Builders of low-voltage distribution boards need a three-pole switch-disconnector, worked by hand with a lever at its side. It isolates a feeder so that people can work on it, and is switched without load (AC-20B to IEC 60947-3). They must see from the front that every pole is open. The lever goes up for ON and down for OFF, and holds at both ends. If let go on the way, it must not rest with the contacts partly closed.

The switch sits indoors in a closed board, at pollution degree 3, and needs no enclosure of its own. Contacts are inspected and greased in place, and worn ones replaced with hand tools. We need 30,000 a year.

Existing boards fix these interfaces:
- four M6 bolts, 172 mm apart across and 50 mm up the panel
- six bars 25 mm wide, edge-on to the panel, at 44 mm pitch and centred 58 mm in front of it; each has one 11 mm hole, 12.5 mm from its end, and the upper and lower holes are 139 mm apart
- an earth lug for M8

| Target | Value |
|---|---|
| Rating | 660 V AC, 250 A |
| Loss per pole | at most 15 W |
| Short-time current | 8 kA for 1 s |
| Clearance / creepage, between poles and to earth | at least 8 / 12.5 mm |
| Each open gap | at least 8 mm |
| Pull on each conductor | 427 N |
| Force on the lever | at most 150 N |
| Life | 20,000 operations |
| Depth from panel, lever swinging | at most 240 mm |
| Width over everything | at most 210 mm |
| Mass without terminal bolts | at most 1.6 kg |

**Design reasoning**

## What the current and the hand demand

At 250 A, I aim for about 3.5 A/mm², so every section needs some 72 mm² of copper. In a fault, 8000 / 72 = 111 A/mm² for one second heats copper by about 75 K. From the 105 °C that tinned terminals may reach in service it is nearer 90 K, which ends near 200 °C; tin melts at 232 °C. The contacts are the harder question.

The hand may push with 150 N. On a 155 mm lever that is 150 × 0.155 = 23 N m, and the end stops must take all of it.

## A bridge that turns through both contacts

| Choice | Alternative | Why it loses |
|---|---|---|
| Blade pair turning about its middle, two breaks | Blade hinged at one terminal | With 46 mm between contacts it swings that far out, and its hinge must carry 250 A |
| Insulating rotor round the blades | Steel shaft through the blades | An 8 mm shaft in 2 mm of insulation leaves 8 mm of a 20 mm blade: 2 × 8 × 2 = 32 mm², or 7.8 A/mm² |
| Housing sliced at each pole | Front and back halves | The terminals stand edge-on, so the halves would close on their edges and six terminals would need their own screws |
| Coil springs behind the blades | Blades as their own springs | A 20 × 2 mm copper arm 23 mm long gives about 390 N/mm; 0.2 mm of scatter would swamp the force |
| Two opposed detent rollers | One roller of double force | 844 N on a 27 mm journal at friction 0.15 costs up to 1.7 N m |

The blades reach 28 mm from the axis and the housing front is at 21 mm. At OFF their tips therefore stand out of the front windows, where they can be seen. The blade edge then lies 10 mm from the axis and the fixed contact starts at 19.5 mm, so each gap is 9.5 mm.

## Fitting the stack between the foot bolts

The bars are at 44 mm pitch, but I set the poles at 40 mm. At 44 mm the housing would grow 4 mm at each end. The bracket's bend would then end 81.5 mm from the centre, under a 12 mm M6 washer that reaches in to 80 mm. At 40 mm it ends at 77.5 mm. The outer terminals step sideways by 4 mm to meet their bars.

Four housing sections meet at the three pole planes. Each terminal's neck lies in a pocket and stands 0.2 mm proud, so two M4 tie rods, at 2 kN each, clamp every terminal. Two 6 mm pegs, 1.6 mm high, take the conductor's pull: 427 / (2 × 6 × 1.6) = 22 MPa on the housing.

## Contact force that survives scatter

Each blade has two springs of 15.5 N/mm, squeezed by 3.6 mm. That puts 56 N on each contact pip, and 0.2 mm of scatter changes it by 6%. In a fault the parallel currents also pull the two blades together.

When the pair leaves the contacts, the backs of its spring seats meet and hold the pips 2.0 mm apart. The fixed contact is 3 mm thick, but 5° lead-ins thin its edge to 1.5 mm, so the pips can climb on.

The terminals are tinned and the blades bare. The wiping faces rely on contact grease.

## Sending the lever home

Twelve contact faces rub at 23 mm radius. Greased, at friction 0.15, they resist with 12 × 56 × 0.15 × 0.023 = 2.3 N m when closed and about 3.6 N m on the lead-ins. Two sprung rollers on a four-lobed cam pass over centre at half travel. I estimate that they give 2.7 and 3.9 N m at those places. The margin is small; stronger springs widen it, but make the lever heavier.

Opening is different, because no contacts brake the rotor. A full fall of 4.66 mm would release 2 × (422 + 151) / 2 × 4.66 = 2.7 J into the stops. A ramp on the cam lets the rollers drop only 1.9 mm, which releases about 1.4 J before friction.

Two lugs on the cam stop the travel against the housing. Their flanks lean 30°, so the force goes into solid moulding. It acts 14 mm from the axis, so at 23 N m each lug presses with 23 / (2 × 0.014) = about 820 N. The stress this puts in the moulding has still to be worked out, and the stops tested over the full life.

The lever stays within the width of the feet. A 100 mm lever would raise my dry estimate of 70 N to about 110 N and leave less in hand for neglected contacts, so I use 155 mm. The splines of rotor and lever have unevenly spaced teeth, so the lever can't go on a quarter turn out of step with the blades.

A locked board door alone would let anyone with its key switch on. The lever and a tab of the bracket behind it therefore have 8 mm eyes, 43 mm from the axis, which line up for a padlock only at OFF. A 6 mm shackle lets the lever turn less than 3°, which leaves about 9 mm in each gap. At 150 N on the lever the eyes take 150 × 155 / 43 = 540 N, or 540 / (6 × 2.8) = 32 MPa on the lever's floor and 45 MPa on the tab. How far a loose shackle twists them is to be tested.

## Keeping steel away from copper

The tie rods pass close to the terminal necks. Each runs in one unbroken insulating tube, 146 mm long, so its insulation doesn't depend on the housing joints. The shortest path to earthed steel runs from a contact spring over the rotor's end to a detent follower, about 15 mm. Between the springs of neighbouring poles the rotor's surface gives about 16 mm, and flanges lengthen it.

The M8 bolt earths the lever-side bracket, and the tie rods bond the other. Each pole also has stepped seats for arc chutes, which this duty doesn't need.

## Pieces for 30,000 switches

| Piece | Material | Process and what it asks |
|---|---|---|
| 4 housing sections | BMC | Compression moulded along the rotor axis: draft, hollows open to a joint |
| Rotor | BMC | Compression moulded along the blade openings; slides form the end sockets |
| 6 terminals | copper ETP, 3 mm, tinned | Stamped, lead-ins ground; bend radius of one thickness |
| 6 blades | copper ETP, 2 mm | Stamped, with pips and spring seats formed in the die |
| 2 brackets | steel S355MC, 2 mm, zinc plated | Stamped; one shape for both ends, so the far one's padlock eye is spare |
| Cam, 2 rollers, 2 followers | sintered steel | Pressed along one axis; cam disc and rollers hardened |
| 12 contact and 2 detent springs | spring steel | Coiled, ends ground; detent springs shot peened |
| Lever | PA6-GF30 V0 | Injection moulded, with thin, even walls |
| 2 rod tubes | filament-wound GRP | Sawn from tube |

Bought: M4 tie rods, M5 × 12 lever screw, M8 × 20 earth bolt, their nuts and washers, and 2.5 × 14 mm dowel pins for the rollers.

## Stacking it upright

1. Stand the rotor in the drive end section.
2. Load two springs and two blades into the first opening. Hold the blades down and slide in the last two springs, squeezed.
3. Grease the contacts, push in two terminals and lower the next section over them. Repeat for the other poles.
4. Push in the rod tubes. Turn the stack over and fit the greased cam and the two squeezed detent sets.
5. Add brackets and tie rods, level the feet and tighten the nuts to 1.6 N m.
6. Fit the earth bolt and the lever.

## Check against the brief

| Target | Verdict |
|---|---|
| Bolts, bars, earth lug | Met: slots on 172 × 50 mm; terminals at 44 mm pitch, 58 mm from the panel, with holes 2 × (82 − 12.5) = 139 mm apart; M8 earth bolt |
| Open poles visible from the front | Met, the blade tips stand out by 28 − 21 = 7 mm |
| Lever up for ON, down for OFF | Met, 40° above level and 50° below |
| Holds at both ends | To be tested; by estimate the detent presses the cam on its stop at OFF and resists opening at ON |
| Never rests partly closed | At dead centre: missed, as the lever can balance there. Beyond it, greased: to be tested, small margin. Dry, from friction of about 0.17: missed; the hand must finish the stroke. Stronger detent springs must close dry contacts too; they need more room, and load lever and stops more |
| 250 A, 15 W a pole | To be tested. Hot copper takes about 2.4 W, which leaves 200 µΩ for each contact face |
| 8 kA for 1 s | To be tested |
| 660 V: clearance 8 mm, creepage 12.5 mm | Met, about 15 mm at the shortest |
| Open gap 8 mm | Met, 9.5 mm |
| Pull 427 N | To be tested. The pegs see 22 MPa, but three bars pulling one way at once put 3 × 427 × 58 / 2 / 50 = 740 N on a foot bolt, and about 230 MPa in the bracket's foot. DC01 can yield from 140 MPa and might bend, so the brackets are of S355MC, which yields at 355 MPa |
| Force 150 N | To be tested; estimate 50 N greased, 70 N dry, and the stronger detent springs will add to both |
| 20,000 operations | To be tested; the detent springs peak near 1060 MPa, hence the peening |
| Depth 240 mm | Met, 213 mm |
| Width 210 mm | Met, 186 mm |
| Mass 1.6 kg | Met, 1.38 kg |
| AC-20B to IEC 60947-3 | Not shown: the type tests, including voltage across the open gaps, must be passed before release |
| 30,000 a year | Not shown: mould cavities and assembly time have to be worked out |
| Inspecting and greasing in place | To be tested: the front windows give access to one end of each blade; the other end comes out toward the panel and needs a mirror and a long brush. The fixed contacts on the supply side stay live at OFF, so the supply must be cut upstream first |
| Replacing contacts with hand tools | To be tested: once the switch is off the panel, two nuts free the stack, but the contact springs must be squeezed in without the assembly fixture |

Two weak spots stay open. Bare copper without silver depends on regular greasing. Lug bolts need a second spanner, or their torque goes into the terminal. The buyer has yet to say whether the boards' users can keep to a greasing interval and fitters to two spanners; if not, the contacts need silver and the terminals a hold for the bolt.

One more could leave the feeder live under someone's hands. Within about 3° of dead centre the lever can balance; the contacts don't touch there, but less than 1 mm of air parts them. The cam must shift dead centre toward OFF, where the blades stand clear; the air left there, the hold at OFF and the closing torque, which a longer fall to ON weakens, have to be worked out.

## A lever that can stop halfway

The model that follows still lacks the new cam and the stronger detent springs. Both hold up its release.

design.py (build123d, millimetres) builds the pieces and their assembly, and ends with product, the parts list, where each made piece names the folder of its shop programs. Its other words: bodies: what moves as one, the first standing still; joins: how the copies of a body hold; joints: a tree, each at 0 in the pose drawn; holds_by: the pair that keeps a setting, or hand, or load; stops: copies that meet at the end of a range; followers: pushed along until they touch; springs: their two ends; order: each copy with the way it comes from, and how far; show: about six seconds of the product at work; stands: false if it is held, hung or bolted down; mounted: what a wall, door or bench holds; yearly: how many are made in a year; spec: the ratings, loads, sizes and flows of such a product; tools: tool points with their payload.

FILE: design.py
"""Three-pole rotary knife switch-disconnector, 250 A, 660 V, with a side handle, at ON. Without arc chutes it is switched off load."""
from math import cos, radians, sin, sqrt, tan

from build123d import *


# Poles, and what holds for all mouldings
POLE_PITCH, TERMINAL_PITCH, TRAVEL = 40, 44, 90
POLES = (-POLE_PITCH, 0, POLE_PITCH)
DRAFT, BORE_DRAFT, PLAY, SLIDE_PLAY = 0.6, 1, 0.15, 0.25

# Terminals: a one-hole palm that bolts to a "lug M10" or to a 25 mm bar; lengths count from the rotor axis
TERMINAL_T, TERMINAL_BEND_R, TERMINAL_CORNER = 3, 3, 1.5
PALM_W, TERMINAL_TIP, BOLT_HOLE, BOLT_EDGE = 25, 82, 11, 12.5
FLARE, CUT_BACK, NECK_END, CRANK_ANGLE = 4, 1.5, 47, 35
NECK_BACK, NECK_FRONT = -PALM_W / 2 - FLARE, PALM_W / 2 - CUT_BACK
CONTACT_TIP, CONTACT_SHOULDER = 19.5, 31
ENTRY_EDGE = ((11, CONTACT_TIP), (PALM_W / 2, 22))
BEVEL_ANGLE, BEVEL_DEPTH, BEVEL_RUN_OUT = 5, 0.75, 4
THROAT, BAY_AT, NECK_R = 24, 5.8, 4  # the neck swings round the tie rod with 72 mm2 of copper
BAY = ((BAY_AT, CONTACT_SHOULDER), (BAY_AT, 38), (NECK_FRONT, 45))
HEEL = ((BAY_AT - THROAT, 42), (BAY_AT - THROAT, 29), (-15, CONTACT_TIP))
PEG_D, PEG_H, PEG_PLAY, PEGS = 6, 1.6, 0.1, ((-12, 38.5), (0, 38.5))  # half-sheared keys in the solid housing
PINCH = 0.2  # the necks stand proud of their pockets, so that the tie rods clamp every terminal with 2 kN
AXIS_Z = TERMINAL_TIP

# Blades and their springs. Bare copper wipes on the tinned terminals under contact grease, which is renewed through the windows
BLADE_T, BLADE_W, BLADE_TIP, BLADE_CORNER, BLADE_BEND_R = 2, 20, 28, 4, 2
BLADE_GAP, JOGGLE_AT, JOGGLE, JOGGLE_ANGLE = 2.6, 14, 1.1, 20
PIP_AT, PIP_L, PIP_W = 23, 4, 3  # embossed contact face
PIP_H = BLADE_GAP / 2 + JOGGLE - TERMINAL_T / 2
KEY_W, KEY_H, KEY_R, KEY_PLAY = 4, 1, 0.4, 0.4  # edge notches, slack on the rotor's ribs so that its walls drive
CUP_AT, CUP_D, CUP_H = 6.5, 8.8, 0.8  # half-sheared spring seats, whose backs meet and stop the open pair
SPRING_D, SPRING_WIRE, SPRING_TURNS, SPRING_FREE, SPRING_FITTED = 8.5, 1.2, 3.5, 13, 9.4
SPRING_AT = BLADE_GAP / 2 + BLADE_T - CUP_H

# Housing: the front and the lower tie rod repeat the back and the upper rod, turned half round the rotor
BODY_L, BODY_D, BODY_H, BODY_CORNER = 147, 42, 90, 4
BORE_D, BARREL_R = 36, 20.5
WINDOW_W, WINDOW_H, WINDOW_CORNER, SWEEP_R = 11.4, 48, 1, 29.5
SEAT_W, SEAT_FROM, SEAT_FLOOR = 36.4, 10.5, 17.5  # stepped seat for an arc chute
VENT_W, VENT_FLOOR, BRIDGE_FROM, BRIDGE_BACK, BRIDGE_CORNER = 26, 15, 30, -3, 4
RELIEF_W, RELIEF_TO = 16, 2
HOLLOW_BACK, HOLLOW_TOP, HOLLOW_CORNER, WEB = -12, 32.5, 1.5, 4
ROD_D, ROD_L, ROD_Y, ROD_Z = 4, 168, 10.5, 36.5
RODS = ((ROD_Y, ROD_Z), (-ROD_Y, -ROD_Z))
SLEEVE_D, SLEEVE_WALL, TUNNEL_D = 5.5, 0.65, 5.7  # one unbroken tube insulates each tie rod and lines the sections up
SLEEVE_L = BODY_L - 1
CAP_L = 15
CAP_AT = BODY_L / 2 - CAP_L
CORING_AT, CORING_D = (13, 26), 8  # hollows of the end sections

# Rotor
HUB_D, HUB_SEAM = 32, 0.2
FLANGE_D, FLANGE_AT, FLANGE_T, FLANGE_DRAFT = 35.4, 14, 3, 0.3
END_FLOAT = 0.45  # each way, so that the rotor centres itself on the contacts
JOURNAL_D, SHOULDER_AT = 27, CAP_AT - WEB / 2 - END_FLOAT
OPENING_L, OPENING_CORNER, RIB_L, LIGHTENING_L, SPLINE_IN = 21, 2.5, 6, 8, 7.5

# Drive cam and detent: two sprung rollers pass over centre at half travel and throw the rotor on to ON or OFF.
# They give 3.9 N m on the lead-ins and 2.7 at ON; greased contacts take 3.6 and 2.3, and the hand finishes dry ones.
# Cam, rollers, followers and journals are greased at assembly
LOBE_AT, LOBE_R, CAM_T, LUG_R, OVERTRAVEL, CAM_CORNER, CAM_ROOM = 9, 7, 10, 18.5, 1, 0.5, 0.3
LUG_TIP, LUG_H, LUG_FLANK, STOP_ROOT = 1.5, 4, 30, 1  # the flanks lean, so that they press into solid housing
RAMP_R, RAMP_FROM, RAMP_ANGLE = 14, 15, 75  # a gentle fall to OFF, where no contacts brake the rotor
SPLINE_D, SPLINE_ROOT, SPLINE_W, SPLINE_CORNER = 20, 14, 4.5, 0.6
SPLINE_TEETH = (-40, 40)  # uneven, so that the handle can't go on a quarter turn out of step with the blades
SCREW_D, SCREW_L, SCREW_CORE, THREAD_L = 5, 12, 4.2, 11
ROLLER_D, ROLLER_T, ROLLER_BORE, PIN_D, PIN_L = 8, 5, 2.65, 2.5, 14
FOLLOWER_W, FOLLOWER_L, FOLLOWER_NOSE, FOLLOWER_SEAT, POST_W = 14.6, 11, 0.5, 3.2, 2.8  # nose and seat count from the pin
COIL_D, COIL_WIRE, COIL_TURNS, COIL_FREE, COIL_FITTED = 14, 2.5, 4.5, 25.5, 22.9
DETENT_TILT = 4  # the springs lean away from the tie rods
ROLLER_AT = LOBE_AT / sqrt(2) + sqrt((LOBE_R + ROLLER_D / 2) ** 2 - LOBE_AT ** 2 / 2)
LIFT = LOBE_AT + LOBE_R + ROLLER_D / 2 - ROLLER_AT
COIL_AT = ROLLER_AT + FOLLOWER_SEAT
CAM_X = -BODY_L / 2 + PLAY
DETENT_X = -CAP_AT - CAP_L / 2
CAM_DEPTH = CAM_T + 2 * PLAY
ROTOR_END = BODY_L / 2 - CAM_DEPTH - END_FLOAT

# Brackets: four open slots for M6 bolts on 172 x 50, and a "stud M8" for the earth lug
BRACKET_T, BRACKET_W, BRACKET_BEND_R, BRACKET_FRONT, BRACKET_CORNER = 2, 82.5, 2, 18.5, 2.5
PANEL, OVER_FEET, FOOT_CORNER = 58, 186, 5
FIXING_L, FIXING_W, SLOT_W = 172, 50, 7
EARTH_AT, EARTH_D, EARTH_L, EARTH_HOLE = 44, 8, 20, 8.5
ROD_HOLE, SHAFT_HOLE = 4.5, 23.5
EYE_AT, EYE_D, TAB_W, TAB_FRONT = 43, 8, 17, 36  # padlock eyes of handle and bracket, which line up only at OFF

# Handle
HANDLE_R, HANDLE_ON, HANDLE_DRAFT, HANDLE_EDGE = 155, 40, 2, 1.2
HANDLE_WALL, HANDLE_WEB, HANDLE_ROOT = 2.8, 2.4, 0.8  # the grip is hollowed from both sides, the shank from the outside
BOSS_D, BOSS_BLEND, BOSS_RIM, SHANK_T, ROOT_W, HANDLE_GAP = 34, 30, 1.5, 12.5, 25, 1
COLLAR_AT, WAIST_W, COLLAR_W, COLLAR_H, RIDGE = 80, 21, 2.6, 1.1, 0.4
GRIP_W, GRIP_T, GRIP_CROWN, GRIP_CORNER = 32, 17.5, 3, 6
BOSS_WELL = 27  # the boss is hollow from both sides
SOCKET_FLOOR, SCREW_SEAT = 0.5, -2.5  # from the handle's middle plane
HANDLE_X = -BODY_L / 2 - BRACKET_T - HANDLE_GAP - SHANK_T / 2
SPLINE_OUT = CAM_X - HANDLE_X - SOCKET_FLOOR

# Standard parts: nuts by flats and height, washers by bore and outside
ROD_NUT, EARTH_NUT = (7, 3.2), (13, 6.8)
ROD_WASHER, SCREW_WASHER, HANDLE_WASHER, EARTH_WASHER = (4.3, 9), (5.3, 10), (5.3, 15), (8.4, 16)
ROD_WASHER_T, HANDLE_WASHER_T, EARTH_WASHER_T, WAVE_T = 0.8, 1, 1.6, 0.5


def crank(before, rise, angle, end, t, r):
    """Legs (length, then bend) of a strip that steps sideways by two equal bends and runs on to its end."""
    a, middle = radians(abs(angle)), r + t / 2
    slope = (rise - 2 * middle * (1 - cos(a))) / sin(a)
    return [(before, angle), (slope, -angle), (end - before - 2 * middle * sin(a) - slope * cos(a), 0)]


def terminal_legs(side):
    return crank(NECK_END, TERMINAL_PITCH - POLE_PITCH, side * CRANK_ANGLE, TERMINAL_TIP, TERMINAL_T, TERMINAL_BEND_R)


PALM_FROM = NECK_END + (TERMINAL_BEND_R + TERMINAL_T / 2) * radians(CRANK_ANGLE)
BLADE_LEGS = crank(JOGGLE_AT, JOGGLE, -JOGGLE_ANGLE, BLADE_TIP, BLADE_T, BLADE_BEND_R)
BRACKET_LEGS = [(PANEL - BRACKET_T - BRACKET_BEND_R, 90), ((OVER_FEET - BODY_L) / 2 - BRACKET_T - BRACKET_BEND_R, 0)]


def bent_strip(width, t, r, legs, stretch=slice(None)):
    """A strip that starts along +y on z = 0; stretch picks some of its flats and bends."""
    at, way, path = Vector(0, t / 2), Vector(1, 0), []
    with BuildLine():
        for length, angle in legs:
            path.append(Line(at, at + way * length))
            if angle:
                path.append(JernArc(path[-1] @ 1, way, r + t / 2, angle))
            at, way = path[-1] @ 1, path[-1] % 1
    middle = Plane.YZ * Wire([line.edge() for line in path[stretch]])
    with BuildPart() as strip:
        with BuildSketch(Plane(middle @ 0, x_dir=(1, 0, 0), z_dir=middle % 0)):
            Rectangle(width, t)
        sweep(path=middle)
    return strip.part


def drafted(outline, z0, z1, draft=DRAFT, edge=0):
    """A sketch's prism that narrows from z0 to z1, where its edge may be rounded."""
    with BuildPart() as prism:
        extrude(outline.sketch, abs(z1 - z0), dir=(0, 0, 1), taper=draft)
        if edge:
            fillet(prism.edges().group_by(Axis.Z)[-1], edge)
    return Pos(0, 0, z0) * (prism.part if z1 > z0 else prism.part.mirror(Plane.XY))


def cored_hole(d, length, draft=BORE_DRAFT):
    """Cuts a hole that widens from the mould's parting at z = 0."""
    Cone(d / 2, d / 2 + length * tan(radians(draft)), length, align=(Align.CENTER, Align.CENTER, Align.MIN), mode=Mode.SUBTRACT)


def stop_lugs(r, swing=0):
    """Two opposite lugs about the x axis, or the room in which they swing."""
    tip = Vector(LUG_R + CAM_ROOM, LUG_TIP / 2)
    foot = tip + Vector(-1, tan(radians(LUG_FLANK))) * LUG_H
    flank = [point.rotate(Axis.Z, swing / 2) for point in (tip, foot)]
    with BuildSketch() as pair:
        with PolarLocations(0, 2):
            Polygon((0, 0), *[(point.X, -point.Y) for point in reversed(flank)], (2 * r, 0), *flank, align=None)
        Circle(r, mode=Mode.INTERSECT)
    return pair.sketch


def drive_spline(play=0):
    with BuildSketch() as spline:
        for angle in SPLINE_TEETH:
            Rectangle(2 * SPLINE_D, SPLINE_W + 2 * play, rotation=angle)
        Circle(SPLINE_D / 2 + play, mode=Mode.INTERSECT)
        Circle(SPLINE_ROOT / 2 + play)
        fillet(spline.vertices(), SPLINE_CORNER)
    return spline


def terminal_neck():
    """The fixed contact and the neck, with a bay round the tie rod's boss."""
    tongue = (*ENTRY_EDGE, (PALM_W / 2, CONTACT_SHOULDER))
    with BuildSketch() as neck:
        Polygon(*tongue, *BAY, (NECK_FRONT, NECK_END), (NECK_BACK, NECK_END), *HEEL, align=None)
        for corners, radius in ((tongue, TERMINAL_CORNER), (BAY + HEEL, NECK_R)):
            fillet([neck.vertices().sort_by_distance(corner)[0] for corner in corners], radius)
    return neck.sketch


def terminal_palm(side):
    """All beyond the neck: a shoulder that flares at the back and is cut back at the front, then the palm."""
    legs = terminal_legs(side) if side else [(length, 0) for length in (NECK_END, PALM_FROM - NECK_END, TERMINAL_TIP - PALM_FROM)]
    with BuildPart() as palm:
        add(Pos(-FLARE / 2, 0) * bent_strip(PALM_W + FLARE, TERMINAL_T, TERMINAL_BEND_R, legs, slice(2, 3)))
        root = palm.faces().sort_by(Axis.Y)[0]
        corner = root.edges().sort_by(Axis.X)[0].center()
        with BuildSketch(Plane(corner, x_dir=(1, 0, 0), z_dir=root.normal_at().cross(Vector(1, 0, 0)))):
            Polygon((0, 0), (FLARE, FLARE), (FLARE, TERMINAL_TIP), (0, TERMINAL_TIP), align=None)
        extrude(amount=TERMINAL_T, both=True, mode=Mode.SUBTRACT)
        add(Pos((NECK_FRONT + NECK_BACK) / 2, 0) * bent_strip(NECK_FRONT - NECK_BACK, TERMINAL_T, TERMINAL_BEND_R, legs, slice(1, 2)))
        if side:
            add(bent_strip(PALM_W, TERMINAL_T, TERMINAL_BEND_R, legs, slice(3, None)))
    return palm.part


def make_terminal(side):
    """Straight (side 0), or cranked to the left (-1) or the right (1)."""
    with BuildPart() as terminal:
        extrude(terminal_neck(), TERMINAL_T)
        add(terminal_palm(side))
        for face, mode in ((TERMINAL_T, Mode.ADD), (0, Mode.SUBTRACT)):
            with BuildSketch(Plane.XY.offset(face)), Locations(*PEGS):
                Circle(PEG_D / 2)
            extrude(amount=PEG_H, mode=mode)
        fillet(terminal.edges().filter_by(Axis.Z).group_by(Axis.Y)[-1], TERMINAL_CORNER)
        with Locations((0, TERMINAL_TIP - BOLT_EDGE)):
            Hole(BOLT_HOLE / 2)
        # Lead-in on both faces, which spreads the blades as they close; ground, as the die coins no edges
        start, end = map(Vector, ENTRY_EDGE)
        with BuildSketch(Plane(end, x_dir=(0, 0, 1), z_dir=start - end).offset(-BEVEL_RUN_OUT)):
            run = BEVEL_DEPTH / tan(radians(BEVEL_ANGLE))
            Polygon((0, 0), (BEVEL_DEPTH, 0), (0, run), align=None)
            Polygon((TERMINAL_T, 0), (TERMINAL_T, run), (TERMINAL_T - BEVEL_DEPTH, 0), align=None)
        extrude(amount=PALM_W, mode=Mode.SUBTRACT)
    return terminal.part


def make_blade():
    """The contact pips look toward +z."""
    with BuildPart() as blade:
        add(bent_strip(BLADE_W, BLADE_T, BLADE_BEND_R, BLADE_LEGS))
        fillet(blade.edges().filter_by(Axis.Z).group_by(Axis.Y)[-1], BLADE_CORNER)
        for face, mode in ((BLADE_T, Mode.ADD), (0, Mode.SUBTRACT)):
            with BuildSketch(Plane.XY.offset(face - JOGGLE)), Locations((0, PIP_AT)):
                SlotOverall(PIP_L + 2 * PIP_H, PIP_W + 2 * PIP_H, rotation=90)
            extrude(amount=PIP_H, taper=45, mode=mode)
            with BuildSketch(Plane.XY.offset(face)), Locations((0, CUP_AT)):
                Circle(CUP_D / 2)
            extrude(amount=CUP_H, mode=mode)
        mirror(about=Plane.XZ)
        with BuildSketch(), GridLocations(BLADE_W, 0, 2, 1):
            RectangleRounded(2 * KEY_H, KEY_W, KEY_R)
        extrude(amount=BLADE_T, mode=Mode.SUBTRACT)
    return blade.part


def make_rotor():
    """Its axis is x, and the blades pass through it along z."""
    rib = KEY_W / 2 - KEY_PLAY
    straights = (OPENING_L - 2 * OPENING_CORNER, BLADE_W + 2 * PLAY - 2 * OPENING_CORNER)
    with BuildPart() as rotor:
        with BuildSketch():
            Polygon((0, 0), (ROTOR_END, 0), (ROTOR_END - FLANGE_DRAFT, JOURNAL_D / 2), (SHOULDER_AT, JOURNAL_D / 2),
                    (SHOULDER_AT - FLANGE_DRAFT, HUB_D / 2), (0, HUB_D / 2), align=None)
            # Flanges baffle the bore between the poles
            with Locations(*[(x, HUB_D / 2) for x in (FLANGE_AT, POLE_PITCH - FLANGE_AT, POLE_PITCH + FLANGE_AT)]):
                root, tip, height = FLANGE_T / 2, FLANGE_T / 2 - FLANGE_DRAFT, (FLANGE_D - HUB_D) / 2
                Polygon((-root, 0), (root, 0), (tip, height), (-tip, height), align=None)
        revolve(axis=Axis.X)
        add(Plane.YZ * drafted(drive_spline(PLAY), ROTOR_END, ROTOR_END - SPLINE_IN), mode=Mode.SUBTRACT)
        mirror(about=Plane.YZ)
        # A fine seam crosses each hub, where the mould parts
        with GridLocations(POLE_PITCH, 0, len(POLES), 1):
            Box(OPENING_L, HUB_D + 2 * HUB_SEAM, 2 * HUB_SEAM)
        with BuildSketch() as opening:
            Rectangle(*straights)
            offset(amount=OPENING_CORNER)
            with GridLocations(0, BLADE_W + 2 * PLAY, 1, 2):
                Rectangle(RIB_L, 2 * KEY_H - PLAY, mode=Mode.SUBTRACT)
        with BuildSketch() as mouth:
            spread = (HUB_D - 2 * rib) * tan(radians(DRAFT))
            Rectangle(*straights)
            offset(amount=OPENING_CORNER + spread / 2)
            Rectangle(2 * (SPRING_AT + SPRING_FITTED) + spread, CUP_D + spread)  # grooves seat the springs
        cores = [extrude(opening.sketch, rib, both=True, mode=Mode.PRIVATE), *[drafted(mouth, s * HUB_D / 2, s * rib) for s in (1, -1)]]
        with GridLocations(POLE_PITCH, 0, len(POLES), 1):
            add(cores, mode=Mode.SUBTRACT)
        with BuildSketch() as lightenings, GridLocations(POLE_PITCH, 0, len(POLES) - 1, 1):
            RectangleRounded(LIGHTENING_L, BLADE_W, WEB / 2)
        for side in (1, -1):
            add(drafted(lightenings, side * HUB_D / 2, side * WEB / 2), mode=Mode.SUBTRACT)
    return rotor.part


def body_outline():
    with BuildSketch() as outline:
        RectangleRounded(BODY_D, BODY_H, BODY_CORNER)
    return outline


def half_chamber(holds_terminals, at_end=False):
    """Half a pole, from the mould's parting at z = 0 up to the joint."""
    pole = CAP_AT - POLE_PITCH if at_end else POLE_PITCH / 2
    pad = pole - TERMINAL_T / 2
    joint = pad + TERMINAL_T - PINCH if holds_terminals else pad
    with BuildSketch() as window:
        Rectangle(2 * BODY_D, WINDOW_H)
        Circle(SWEEP_R)
    with BuildSketch() as seat:
        with Locations((SEAT_FLOOR, SEAT_FROM)):
            Rectangle(BODY_D, BODY_H, align=Align.MIN)
        Circle(BARREL_R, mode=Mode.SUBTRACT)
    with BuildSketch() as vent:
        Polygon((BRIDGE_BACK, SEAT_FROM), (BODY_D, SEAT_FROM), (BODY_D, BODY_H), (VENT_FLOOR, BODY_H),
                (VENT_FLOOR, BRIDGE_FROM), (BRIDGE_BACK - WEB, BRIDGE_FROM), (BRIDGE_BACK - WEB, WINDOW_H / 2), align=None)
        fillet(vent.vertices().sort_by_distance((VENT_FLOOR, BRIDGE_FROM, 0))[0], BRIDGE_CORNER)
        Circle(BARREL_R, mode=Mode.SUBTRACT)
    with BuildSketch() as hollow, Locations((HOLLOW_BACK, WINDOW_H / 2)):
        RectangleRounded(BRIDGE_BACK - HOLLOW_BACK, HOLLOW_TOP - WINDOW_H / 2, HOLLOW_CORNER, align=Align.MIN)
    with BuildSketch() as relief, Locations((HOLLOW_BACK, WINDOW_H / 2)):
        RectangleRounded(RELIEF_TO - HOLLOW_BACK, HOLLOW_TOP - WINDOW_H / 2, HOLLOW_CORNER, align=Align.MIN)
    with BuildSketch() as pockets:
        with PolarLocations(0, 2):
            add(terminal_neck())
        offset(amount=PLAY)
    with BuildSketch() as peg_holes, PolarLocations(0, 2), Locations(*PEGS):
        Circle(PEG_D / 2 + PEG_PLAY)
    with BuildPart() as half:
        add(drafted(body_outline(), 0, joint))
        add(drafted(window, joint, pole - WINDOW_W / 2, edge=WINDOW_CORNER), mode=Mode.SUBTRACT)
        for outline, width in ((seat, SEAT_W), (vent, VENT_W), (relief, RELIEF_W), (hollow, 2 * pole - WEB)):
            core = drafted(outline, joint, pole - width / 2)
            with PolarLocations(0, 2):
                add(core, mode=Mode.SUBTRACT)
        if holds_terminals:
            add(drafted(pockets, joint, pad), mode=Mode.SUBTRACT)
            add(drafted(peg_holes, pad, pad - PEG_H - SLIDE_PLAY), mode=Mode.SUBTRACT)
        with Locations(*RODS):
            cored_hole(TUNNEL_D, joint, DRAFT)
        with Locations((0, 0, WEB / 2 if at_end else 0)):
            cored_hole(BORE_D, joint)
        if at_end:
            cored_hole(JOURNAL_D + 2 * PLAY, joint)
    return half.part


def end_cap():
    """The outer part of an end section: rotor bearing, a lip round the bracket, and room for the detent on either side."""
    with BuildSketch() as bracket_seat:
        with Locations((BRACKET_FRONT + SLIDE_PLAY, 0)):
            RectangleRounded(PANEL, BRACKET_W + 2 * SLIDE_PLAY, BRACKET_CORNER, align=(Align.MAX, Align.CENTER))
        with GridLocations(0, BRACKET_W - TAB_W, 1, 2):  # lets the padlock tab out to the front, at either end
            Rectangle(BODY_D, TAB_W + 2 * SLIDE_PLAY, align=(Align.MIN, Align.CENTER))
    with BuildSketch() as cam_room:  # its flanks stop the cam's lugs
        add(stop_lugs(LUG_R + CAM_ROOM, TRAVEL + OVERTRAVEL), rotation=DETENT_TILT)
        Circle(LOBE_AT + LOBE_R + CAM_ROOM)
        fillet(cam_room.vertices().filter_by(lambda v: Vector(v).length > LUG_R), STOP_ROOT)
    with BuildSketch() as guides:
        Rectangle(FOLLOWER_W + 2 * SLIDE_PLAY, 2 * (COIL_AT + COIL_FITTED) + SLIDE_PLAY, rotation=DETENT_TILT)
    with BuildSketch() as corings, PolarLocations(0, 2), Locations(CORING_AT):
        Circle(CORING_D / 2)
    with BuildPart() as cap:
        add(drafted(body_outline(), 0, CAP_L + BRACKET_T))
        add(drafted(bracket_seat, CAP_L + BRACKET_T, CAP_L), mode=Mode.SUBTRACT)
        add(drafted(cam_room, CAP_L, CAP_L - CAM_DEPTH), mode=Mode.SUBTRACT)
        add(drafted(guides, CAP_L + BRACKET_T, 0), mode=Mode.SUBTRACT)
        add(drafted(corings, CAP_L, WEB / 2), mode=Mode.SUBTRACT)
        cored_hole(JOURNAL_D + 2 * PLAY, CAP_L)
        with Locations(*RODS):
            cored_hole(TUNNEL_D, CAP_L, DRAFT)
    return cap.part


def housing_section(left, right):
    with BuildPart() as section:
        add(left.mirror(Plane.XY))
        add(right)
    return section.part


def make_inner_section():
    return housing_section(half_chamber(True), half_chamber(False))


def make_drive_end_section():
    return housing_section(end_cap(), half_chamber(False, at_end=True))


def make_far_end_section():
    return housing_section(half_chamber(True, at_end=True), end_cap())


def make_bracket():
    """One shape for both ends, so it has two spare rod holes, and the far one a spare padlock eye."""
    with BuildPart() as bracket:
        add(bent_strip(BRACKET_W, BRACKET_T, BRACKET_BEND_R, BRACKET_LEGS))
        Box(BRACKET_W, BRACKET_FRONT, BRACKET_T, align=(Align.CENTER, Align.MAX, Align.MIN))
        fillet(bracket.edges().filter_by(Axis.Z).group_by(Axis.Y)[0], BRACKET_CORNER)
        fillet(bracket.edges().filter_by(Axis.Y).group_by(Axis.Z)[-1], FOOT_CORNER)
        with Locations((BRACKET_W / 2, -TAB_FRONT)):
            Box(TAB_W, TAB_FRONT - BRACKET_FRONT + 2 * BRACKET_CORNER, BRACKET_T, align=(Align.MAX, Align.MIN, Align.MIN))
        fillet(bracket.edges().filter_by(Axis.Z).group_by(Axis.Y)[0], FOOT_CORNER)
        with PolarLocations(EYE_AT, 1, TRAVEL - HANDLE_ON - 90):
            Hole(EYE_D / 2)
        Hole(SHAFT_HOLE / 2)
        with GridLocations(2 * ROD_Z, 2 * ROD_Y, 2, 2):
            Hole(ROD_HOLE / 2)
        with Locations((0, EARTH_AT)):
            Hole(EARTH_HOLE / 2)
        with BuildSketch(Plane.XZ.offset(-PANEL)), Locations((0, (OVER_FEET - BODY_L) / 2)), GridLocations(FIXING_W, 0, 2, 1):
            SlotCenterToCenter(OVER_FEET - FIXING_L, SLOT_W, rotation=90)
        extrude(amount=BRACKET_T, mode=Mode.SUBTRACT)
    return bracket.part


def cam_outline():
    """Four round lobes: two lift the rollers and let them down a ramp to OFF, and two carry the stop lugs"""
    with BuildSketch() as outline:
        Circle(LOBE_AT)
        with PolarLocations(LOBE_AT, 360 // TRAVEL, TRAVEL / 2 + DETENT_TILT):
            Circle(LOBE_R)
        with PolarLocations(LOBE_AT, 2, DETENT_TILT - TRAVEL / 2), Locations(Rot(0, 0, RAMP_FROM) * Pos(LOBE_R - RAMP_R, 0)):
            Circle(RAMP_R, arc_size=RAMP_ANGLE, align=None)
        blends = outline.vertices().sort_by_distance((0, 0, 0))[-2:]
        add(stop_lugs(LUG_R), rotation=TRAVEL / 2 + DETENT_TILT)
        fillet(outline.vertices() - blends, CAM_CORNER)
    return outline.sketch


def make_drive_cam():
    """One spline drives the rotor, the other takes the handle and its screw"""
    with BuildPart() as cam:
        extrude(cam_outline(), CAM_T)
        extrude(drive_spline().sketch, CAM_T + SPLINE_IN)
        extrude(drive_spline().sketch, -SPLINE_OUT)
        fillet([edge for face in cam.faces().filter_by(Plane.XY) for root in face.inner_wires() for edge in root.edges()], CAM_CORNER)
        with Locations(Plane((0, 0, -SPLINE_OUT), z_dir=(0, 0, -1))):
            CounterBoreHole(SCREW_CORE / 2, SCREW_D / 2, THREAD_L)
    return cam.part


def follower_outline():
    with BuildSketch() as outline:
        RectangleRounded(FOLLOWER_W, FOLLOWER_W, CAM_CORNER)
        RectangleRounded(ROLLER_D + 2 * CAM_ROOM, ROLLER_T + 2 * PLAY, CAM_ROOM, mode=Mode.SUBTRACT)
    return outline.sketch


def follower_posts():
    with BuildSketch() as posts:
        with GridLocations(FOLLOWER_W - POST_W, FOLLOWER_W - POST_W, 2, 2):
            Rectangle(POST_W, POST_W)
        Circle(COIL_D / 2 + PLAY, mode=Mode.SUBTRACT)
        add(follower_outline(), mode=Mode.INTERSECT)
    return posts.sketch


def make_detent_follower():
    """A saddle on the roller's pin; four posts cup the spring and lengthen the guide"""
    with BuildPart() as follower:
        extrude(follower_outline(), FOLLOWER_NOSE + FOLLOWER_SEAT)
        extrude(follower_posts(), FOLLOWER_L)
        with BuildSketch(Plane.XZ):
            SlotCenterToCenter(2 * FOLLOWER_NOSE, PIN_D, rotation=90)
        extrude(amount=FOLLOWER_W, both=True, mode=Mode.SUBTRACT)
    return follower.part


def make_handle():
    """It points along x; +z looks toward the housing."""
    shoulder = HANDLE_R - GRIP_CROWN
    with BuildSketch() as lever:
        with BuildLine():
            Polyline((shoulder, GRIP_W / 2), (COLLAR_AT, WAIST_W / 2), (0, ROOT_W / 2),
                     (0, -ROOT_W / 2), (COLLAR_AT, -WAIST_W / 2), (shoulder, -GRIP_W / 2))
            ThreePointArc((shoulder, -GRIP_W / 2), (HANDLE_R, 0), (shoulder, GRIP_W / 2))
        make_face()
        fillet(lever.vertices().group_by(Axis.X)[-1], GRIP_CORNER)
    with BuildSketch() as outline:
        add(lever.sketch)
        Circle(BOSS_D / 2)
        fillet(outline.vertices().filter_by(lambda v: 0 < v.X < BOSS_D), BOSS_BLEND)
    with BuildSketch() as hollows:
        add(outline.sketch)
        offset(amount=-HANDLE_WALL)
        Circle(BOSS_D / 2, mode=Mode.SUBTRACT)
        with Locations((COLLAR_AT, 0)):
            Rectangle(HANDLE_WALL, GRIP_W, mode=Mode.SUBTRACT)
        fillet(hollows.vertices().filter_by(lambda v: v.X < BOSS_D / 2 or abs(v.X - COLLAR_AT) < HANDLE_WALL), HANDLE_EDGE)
    with BuildSketch() as shank_hollow:
        add(hollows.faces().sort_by(Axis.X)[0])
    with BuildSketch() as grip_hollow:
        add(hollows.faces().sort_by(Axis.X)[-1])
    with BuildSketch() as journal:  # runs in the bracket's hole
        Circle((SHAFT_HOLE - PLAY) / 2)
    with BuildSketch() as ribs:  # tie the journal to the boss
        for angle in SPLINE_TEETH:
            Rectangle(BOSS_D - HANDLE_WALL, HANDLE_WALL, rotation=angle - HANDLE_ON)
    with BuildSketch() as well:
        Circle(BOSS_WELL / 2)
    with BuildSketch() as rim:
        Circle(BOSS_D / 2 - BOSS_RIM)
    journal_end = SHANK_T / 2 + HANDLE_GAP + BRACKET_T
    with BuildPart() as handle:
        add(drafted(outline, 0, GRIP_T / 2, HANDLE_DRAFT))
        with BuildSketch(Plane.XZ):
            Polygon((-BOSS_D, SHANK_T / 2), (COLLAR_AT, SHANK_T / 2), (HANDLE_R, GRIP_T / 2), (HANDLE_R, GRIP_T), (-BOSS_D, GRIP_T), align=None)
        extrude(amount=GRIP_W, both=True, mode=Mode.SUBTRACT)
        fillet(handle.edges().filter_by(lambda e: e.bounding_box().min.Z > HANDLE_WALL), HANDLE_EDGE)
        mirror(about=Plane.XY)
        add(handle_collar())
        # A fine ridge runs round the middle, where the mould parts
        with BuildSketch():
            add(outline.sketch)
            offset(amount=RIDGE)
        extrude(amount=RIDGE, both=True)
        add(drafted(rim, -SHANK_T / 2, -SHANK_T / 2 - BOSS_RIM, HANDLE_DRAFT, HANDLE_ROOT))
        for side in (1, -1):
            add(drafted(grip_hollow, side * GRIP_T / 2, side * HANDLE_WEB / 2, BORE_DRAFT, HANDLE_ROOT), mode=Mode.SUBTRACT)
        add(drafted(shank_hollow, -GRIP_T / 2, SHANK_T / 2 - HANDLE_WALL, BORE_DRAFT, HANDLE_ROOT), mode=Mode.SUBTRACT)
        add(drafted(well, SHANK_T / 2, SOCKET_FLOOR, BORE_DRAFT, HANDLE_ROOT), mode=Mode.SUBTRACT)
        add(drafted(ribs, SOCKET_FLOOR, SHANK_T / 2 - HANDLE_GAP))
        add(drafted(journal, SOCKET_FLOOR, journal_end))
        add(drafted(drive_spline(PLAY), journal_end, SOCKET_FLOOR), rotation=(0, 0, -HANDLE_ON), mode=Mode.SUBTRACT)
        add(drafted(well, -SHANK_T / 2 - BOSS_RIM, SCREW_SEAT, HANDLE_DRAFT, HANDLE_ROOT), mode=Mode.SUBTRACT)
        Hole(SCREW_D / 2 + PLAY)
        with Locations((EYE_AT, 0)):
            Hole(EYE_D / 2)
    return handle.part


def handle_collar():
    with BuildPart() as collar:
        with BuildSketch(Plane.YZ.offset(COLLAR_AT)):
            RectangleRounded(WAIST_W + 2 * COLLAR_H, SHANK_T + 2 * COLLAR_H, HANDLE_EDGE + COLLAR_H)
        extrude(amount=COLLAR_W / 2, both=True)
        fillet(collar.edges().filter_by(Plane.YZ), COLLAR_H)
    return collar.part


def make_ring(bore, outside, height):
    """A washer, a roller, a tube, or the room of a coil spring."""
    with BuildPart() as ring:
        with BuildSketch():
            Circle(outside / 2)
            Circle(bore / 2, mode=Mode.SUBTRACT)
        extrude(amount=height)
    return ring.part


def make_detent_roller():
    return make_ring(ROLLER_BORE, ROLLER_D, ROLLER_T)


def make_rod_sleeve():
    return make_ring(SLEEVE_D - 2 * SLEEVE_WALL, SLEEVE_D, SLEEVE_L)


def hexagon(flats, height):
    corner = flats / sqrt(3)
    with BuildPart() as prism:
        Cylinder(corner, height, align=(Align.CENTER, Align.CENTER, Align.MIN))
        chamfer(prism.edges().filter_by(GeomType.CIRCLE), flats / 16)
        with BuildSketch():
            RegularPolygon(corner, 6)
        extrude(amount=height, mode=Mode.INTERSECT)
    return prism.part


def make_nut(d, flats, height):
    with BuildPart() as nut:
        add(hexagon(flats, height))
        Hole(d / 2)
    return nut.part


def make_rod(d, length):
    with BuildPart() as rod:
        Cylinder(d / 2, length, align=(Align.CENTER, Align.CENTER, Align.MAX))
        chamfer(rod.edges().sort_by(Axis.Z)[0], d / 12)
    return rod.part


def make_earth_bolt(flats=13, head=5.3):
    with BuildPart() as bolt:
        add(hexagon(flats, head))
        add(make_rod(EARTH_D, EARTH_L))
    return bolt.part


def make_handle_screw(head_d=9.5, head=2.75, key=3):
    with BuildPart() as screw:
        Cylinder(head_d / 2, head, align=(Align.CENTER, Align.CENTER, Align.MIN))
        fillet(screw.edges().sort_by(Axis.Z)[-1], 0.9 * head)
        add(make_rod(SCREW_D, SCREW_L))
        with BuildSketch(Plane.XY.offset(head)):
            RegularPolygon(key / 2, 6, major_radius=False)
        extrude(amount=-0.7 * key, mode=Mode.SUBTRACT)
    return screw.part


def along_x(x, y=0, z=0, turn=0, facing=1):
    """A place beside the rotor axis, with the piece's z toward +x or -x."""
    return Pos(x, y, AXIS_Z + z) * Location(Plane.YZ) * Rot(0, 0, turn) * Rot(0, 90 - 90 * facing, 0)


if __name__ == "__main__":
    inner, bracket, blade, follower = make_inner_section(), make_bracket(), make_blade(), make_detent_follower()
    left, straight, right = (make_terminal(side) for side in (-1, 0, 1))
    spring, coil = make_ring(SPRING_D - 2 * SPRING_WIRE, SPRING_D, SPRING_FITTED), make_ring(COIL_D - 2 * COIL_WIRE, COIL_D, COIL_FITTED)
    roller, pin, sleeve = make_detent_roller(), make_rod(PIN_D, PIN_L), make_rod_sleeve()
    detents = [along_x(DETENT_X, turn=DETENT_TILT + a) for a in (0, 180)]
    rod, rod_nut = make_rod(ROD_D, ROD_L), make_nut(ROD_D, *ROD_NUT)
    rod_washer, rod_lock_washer = make_ring(*ROD_WASHER, ROD_WASHER_T), make_ring(*ROD_WASHER, WAVE_T)
    earth_washer = make_ring(*EARTH_WASHER, EARTH_WASHER_T)
    outside = BODY_L / 2 + BRACKET_T
    earth_head = -outside - 2 * EARTH_WASHER_T - WAVE_T
    screw_head = HANDLE_X + SCREW_SEAT - HANDLE_WASHER_T - WAVE_T
    assembly = Compound(children=[
        along_x(-CAP_AT) * make_drive_end_section(),  # Drive end section-1
        *[along_x(s * POLE_PITCH / 2) * inner for s in (-1, 1)],  # Inner section
        along_x(CAP_AT) * make_far_end_section(),  # Far end section-1
        *[along_x(s * BODY_L / 2, turn=90, facing=s) * bracket for s in (-1, 1)],  # Bracket
        *[along_x(POLES[0] - TERMINAL_T / 2, turn=a) * left for a in (0, 180)],  # Left terminal
        *[along_x(POLES[1] - TERMINAL_T / 2, turn=a) * straight for a in (0, 180)],  # Straight terminal
        *[along_x(POLES[2] - TERMINAL_T / 2, turn=a) * right for a in (0, 180)],  # Right terminal
        Location((0, 0, AXIS_Z)) * make_rotor(),  # Rotor-1
        *[along_x(x + s * (BLADE_GAP / 2 + BLADE_T), facing=-s) * blade for x in POLES for s in (-1, 1)],  # Contact blade
        *[along_x(x + s * SPRING_AT, 0, z, facing=s) * spring for x in POLES for s in (-1, 1) for z in (CUP_AT, -CUP_AT)],  # Contact spring
        along_x(CAM_X) * make_drive_cam(),  # Drive cam-1
        *[place * Pos(0, ROLLER_AT, -ROLLER_T / 2) * roller for place in detents],  # Detent roller
        *[place * Pos(0, ROLLER_AT, PIN_L / 2) * pin for place in detents],  # Roller pin
        *[place * Pos(0, ROLLER_AT - FOLLOWER_NOSE) * Rot(-90, 0, 0) * follower for place in detents],  # Detent follower
        *[place * Pos(0, COIL_AT) * Rot(-90, 0, 0) * coil for place in detents],  # Detent spring
        along_x(HANDLE_X, turn=HANDLE_ON) * make_handle(),  # Handle-1
        along_x(screw_head + WAVE_T) * make_ring(*HANDLE_WASHER, HANDLE_WASHER_T),  # Handle washer-1
        along_x(screw_head) * make_ring(*SCREW_WASHER, WAVE_T),  # Handle lock washer-1
        along_x(screw_head, facing=-1) * make_handle_screw(),  # Handle screw-1
        *[along_x(-SLEEVE_L / 2, y, z) * sleeve for y, z in RODS],  # Rod sleeve
        *[along_x(ROD_L / 2, y, z) * rod for y, z in RODS],  # Tie rod
        *[along_x(s * outside, y, z, facing=s) * rod_washer for s in (-1, 1) for y, z in RODS],  # Rod washer
        *[along_x(s * (outside + ROD_WASHER_T), y, z, facing=s) * rod_lock_washer for s in (-1, 1) for y, z in RODS],  # Rod lock washer
        *[along_x(s * (outside + ROD_WASHER_T + WAVE_T), y, z, facing=s) * rod_nut for s in (-1, 1) for y, z in RODS],  # Rod nut
        along_x(earth_head, -EARTH_AT, turn=90, facing=-1) * make_earth_bolt(),  # Earth bolt-1
        along_x(earth_head, -EARTH_AT) * make_ring(*EARTH_WASHER, WAVE_T),  # Earth lock washer-1
        *[along_x(-outside - n * EARTH_WASHER_T, -EARTH_AT) * earth_washer for n in (1, 2)],  # Earth washer
        along_x(-BODY_L / 2, -EARTH_AT, turn=-15) * make_nut(EARTH_D, *EARTH_NUT),  # Earth nut-1
    ])


def put(side, travel, *copies):
    """An assembly step along the rotor, from the left (-1) or the right (1)."""
    return {"put": list(copies), "from": [side, 0, 0], "travel": travel}


def load_pole(pole, terminal):
    """With the rotor upright, two springs and the blades go in above the ribs and drop into place.
    The fixture holds the blades down while the last two springs slide in, squeezed, and drop into their seats."""
    far, near, ends = 2 * pole - 1, 2 * pole, ((1, 1), (2, -1))
    entry, blade_at = (OPENING_L - 2 * OPENING_CORNER + RIB_L) / 4, (BLADE_GAP + BLADE_T + JOGGLE - CUP_H) / 2
    held_down = {f"Contact blade-{near}": [-BLADE_T, 0, 0], f"Contact blade-{far}": [BLADE_GAP - 2 * CUP_H - BLADE_T, 0, 0]}
    return [*[{"put": [f"Contact spring-{4 * pole - 4 + n}"], "path": [[OPENING_L / 2 + SPRING_AT, 0, 0], [0, 0, s * BODY_H]]} for n, s in ends],
            *[{"put": [f"Contact blade-{n}"], "path": [[entry + s * blade_at, 0, 0], [0, 0, BODY_H]]} for n, s in ((far, 1), (near, -1))],
            *[{"put": [f"Contact spring-{4 * pole - 2 + n}"], "from": [0, 0, s], "travel": 50, "aside": held_down} for n, s in ends],
            *[{"put": [f"{terminal}-{n}"], "from": [0, 0, s], "travel": 40} for n, s in ends]]


def load_detent(n):
    """Roller, pin, follower and spring are put together, squeezed and pushed into their guide as one."""
    way = detent_way(n)
    steps = [{"put": [f"Detent roller-{n}"]}, put(-1, 20, f"Roller pin-{n}"),
             *[{"put": [f"{name}-{n}"], "from": way, "travel": 20} for name in ("Detent follower", "Detent spring")]]
    return [{"group": f"detent {n}", "steps": steps}, put(-1, 20, f"@detent {n}")]


def detent_way(n):
    """The way in which follower 1 or 2 is lifted."""
    return list(Vector(0, 0, 1).rotate(Axis.X, DETENT_TILT + 180 * (n - 1)))


def detent_point(n, radius):
    return list(Vector(DETENT_X, 0, AXIS_Z) + Vector(detent_way(n)) * radius)


TERMINALS = ("Left terminal", "Straight terminal", "Right terminal")
HOUSING = {"material": "BMC", "finish": "#d2bb7c plastic"}
TINNED = {"material": "copper ETP", "finish": "tin"}
product = {
    "name": "Three-pole switch-disconnector, 250 A, AC-20B (switched off load), with side handle",
    "yearly": 30000,
    "pieces": {
        "Drive end section": {"folder": "drive_end_section", **HOUSING},
        "Inner section": {"folder": "inner_section", **HOUSING},
        "Far end section": {"folder": "far_end_section", **HOUSING},
        "Bracket": {"folder": "bracket", "material": "steel S355MC", "finish": "zinc steel"},
        "Left terminal": {"folder": "left_terminal", **TINNED},
        "Straight terminal": {"folder": "straight_terminal", **TINNED},
        "Right terminal": {"folder": "right_terminal", **TINNED},
        "Rotor": {"folder": "rotor", "material": "BMC", "finish": "#dcdccf plastic"},
        "Contact blade": {"folder": "contact_blade", "material": "copper ETP", "finish": "copper"},
        "Contact spring": {"folder": "contact_spring", "material": "spring steel", "finish": "blackened steel"},
        "Drive cam": {"folder": "drive_cam", "material": "sintered steel", "finish": "blackened steel"},
        "Detent roller": {"folder": "detent_roller", "material": "sintered steel", "finish": "blackened steel"},
        "Roller pin": {"bought": f"ISO8734 {PIN_D}x{PIN_L} hardened dowel pin", "material": "bearing steel 100Cr6", "finish": "steel"},
        "Detent follower": {"folder": "detent_follower", "material": "sintered steel", "finish": "blackened steel"},
        "Detent spring": {"folder": "detent_spring", "material": "spring steel", "finish": "blackened steel"},
        "Handle": {"folder": "handle", "material": "PA6-GF30 V0", "finish": "black plastic"},
        "Handle washer": {"bought": "ISO7093 M5 wide washer", "material": "mild steel S235", "finish": "zinc steel"},
        "Handle lock washer": {"bought": "DIN137 M5", "finish": "zinc steel"},
        "Handle screw": {"bought": f"ISO7380 M{SCREW_D}x{SCREW_L}", "finish": "zinc steel"},
        "Rod sleeve": {"folder": "rod_sleeve", "material": "filament-wound GRP", "finish": "#c9c48a plastic"},
        "Tie rod": {"bought": f"ROD M{ROD_D}x{ROD_L}", "finish": "zinc steel"},
        "Rod washer": {"bought": "ISO7089 M4", "finish": "zinc steel"},
        "Rod lock washer": {"bought": "DIN137 M4", "finish": "zinc steel"},
        "Rod nut": {"bought": "ISO4032 M4", "finish": "zinc steel"},
        "Earth bolt": {"bought": f"ISO4017 M{EARTH_D}x{EARTH_L}", "finish": "zinc steel"},
        "Earth lock washer": {"bought": "DIN137 M8", "finish": "zinc steel"},
        "Earth washer": {"bought": "ISO7089 M8", "finish": "zinc steel"},
        "Earth nut": {"bought": "ISO4032 M8", "finish": "zinc steel"},
    },
    "bodies": {
        "frame": [],
        # The blades float on their springs, and each closes 0.5 toward the other as it leaves the contacts
        "rotor": ["Rotor-1", "Drive cam-1", "Handle-1", "Handle washer-1", "Handle lock washer-1", "Handle screw-1",
                  *[f"{name}-{n + 1}" for name, count in (("Contact blade", 6), ("Contact spring", 12)) for n in range(count)]],
        **{f"follower {n}": [f"Detent follower-{n}", f"Roller pin-{n}"] for n in (1, 2)},
        **{f"roller {n}": [f"Detent roller-{n}"] for n in (1, 2)},
    },
    "joins": [["Handle screw-1", "Drive cam-1", "glue"]],  # screwed, with a thread locker that can be undone
    "joints": [
        {"name": "switch", "type": "hinge", "on": "frame", "moves": "rotor", "at": [0, 0, AXIS_Z], "axis": [-1, 0, 0],
         "range": [0, TRAVEL], "holds_by": ["Detent roller-1", "Drive cam-1"]},  # both rollers hold, at ON the contacts too
        *[{"name": f"detent {n}", "type": "slide", "on": "frame", "moves": f"follower {n}", "at": detent_point(n, COIL_AT),
           "axis": detent_way(n), "range": [0, LIFT]} for n in (1, 2)],
        *[{"name": f"roll {n}", "type": "hinge", "on": f"follower {n}", "moves": f"roller {n}", "at": detent_point(n, ROLLER_AT),
           "axis": [1, 0, 0]} for n in (1, 2)],
    ],
    "stops": [{"joint": "switch", "at": at, "between": ["Drive cam-1", "Drive end section-1"]} for at in (0, TRAVEL)],
    "followers": [{"joint": f"detent {n}", "between": [f"Detent roller-{n}", "Drive cam-1"], "toward": -1} for n in (1, 2)],
    "springs": [{"copy": f"Detent spring-{n}", "from": ["frame", detent_point(n, COIL_AT + COIL_FITTED)],
                 "to": [f"follower {n}", detent_point(n, COIL_AT)]} for n in (1, 2)],
    "order": [
        {"put": ["Drive end section-1"]}, put(1, 50, "Rotor-1"),
        *load_pole(1, "Left terminal"), put(1, 130, "Inner section-1"),
        *load_pole(2, "Straight terminal"), put(1, 90, "Inner section-2"),
        *load_pole(3, "Right terminal"), put(1, 50, "Far end section-1"),
        put(1, BODY_L + 10, "Rod sleeve-1", "Rod sleeve-2"), put(-1, 30, "Drive cam-1"), *load_detent(1), *load_detent(2),
        put(-1, 30, "Bracket-1"), put(1, 30, "Bracket-2"), put(1, ROD_L, "Tie rod-1", "Tie rod-2"),
        *[put(s, 20, f"{name}-{n}", f"{name}-{n + 1}") for name in ("Rod washer", "Rod lock washer", "Rod nut") for s, n in ((-1, 1), (1, 3))],
        *[put(-1, 30, copy) for copy in ("Earth washer-1", "Earth washer-2", "Earth lock washer-1", "Earth bolt-1")],
        put(1, 20, "Earth nut-1"),
        *[put(-1, 30, copy) for copy in ("Handle-1", "Handle washer-1", "Handle lock washer-1", "Handle screw-1")],
    ],
    "show": [{"move": {"switch": to}, "seconds": seconds} for to, seconds in ((TRAVEL, 2), (TRAVEL, 1), (0, 2), (0, 1))],
    "stands": False,
    "mounted": ["Bracket-1", "Bracket-2"],
    "spec": {
        "volts": 660, "amps": 250, "hz": 50, "ka": 8, "watts_lost": 45, "cooling": "AN", "ip": 0,  # the loss is the rated limit; about 20 W when new
        "size": [OVER_FEET, None, None], "grams": 1377,
        "mates": [*[[f"{name}-{n}", "lug M10", [side * TERMINAL_PITCH + TERMINAL_T / 2, 0, AXIS_Z + s * (TERMINAL_TIP - BOLT_EDGE)], [1, 0, 0]]
                    for side, name in enumerate(TERMINALS, -1) for n, s in ((1, 1), (2, -1))],
                  ["Earth bolt-1", "stud M8"], *[[f"Bracket-{n}", f"panel feet, M6 on {FIXING_L} x {FIXING_W}"] for n in (1, 2)]],
        "swap": {"pull": [0, 1, 0], "grip": "Inner section-1", "live": False, "tools": True},
        "work": [{"drive": "switch", "by": "hand", "out": "switch", "travel": TRAVEL, "newtons": 4800}],  # N mm of contact friction when dry
        "loads": [{"joint": "switch", "newtons": 150}, {"on": "Straight terminal-1", "newtons": 427, "way": [0, 0, 1]}],
    },
}
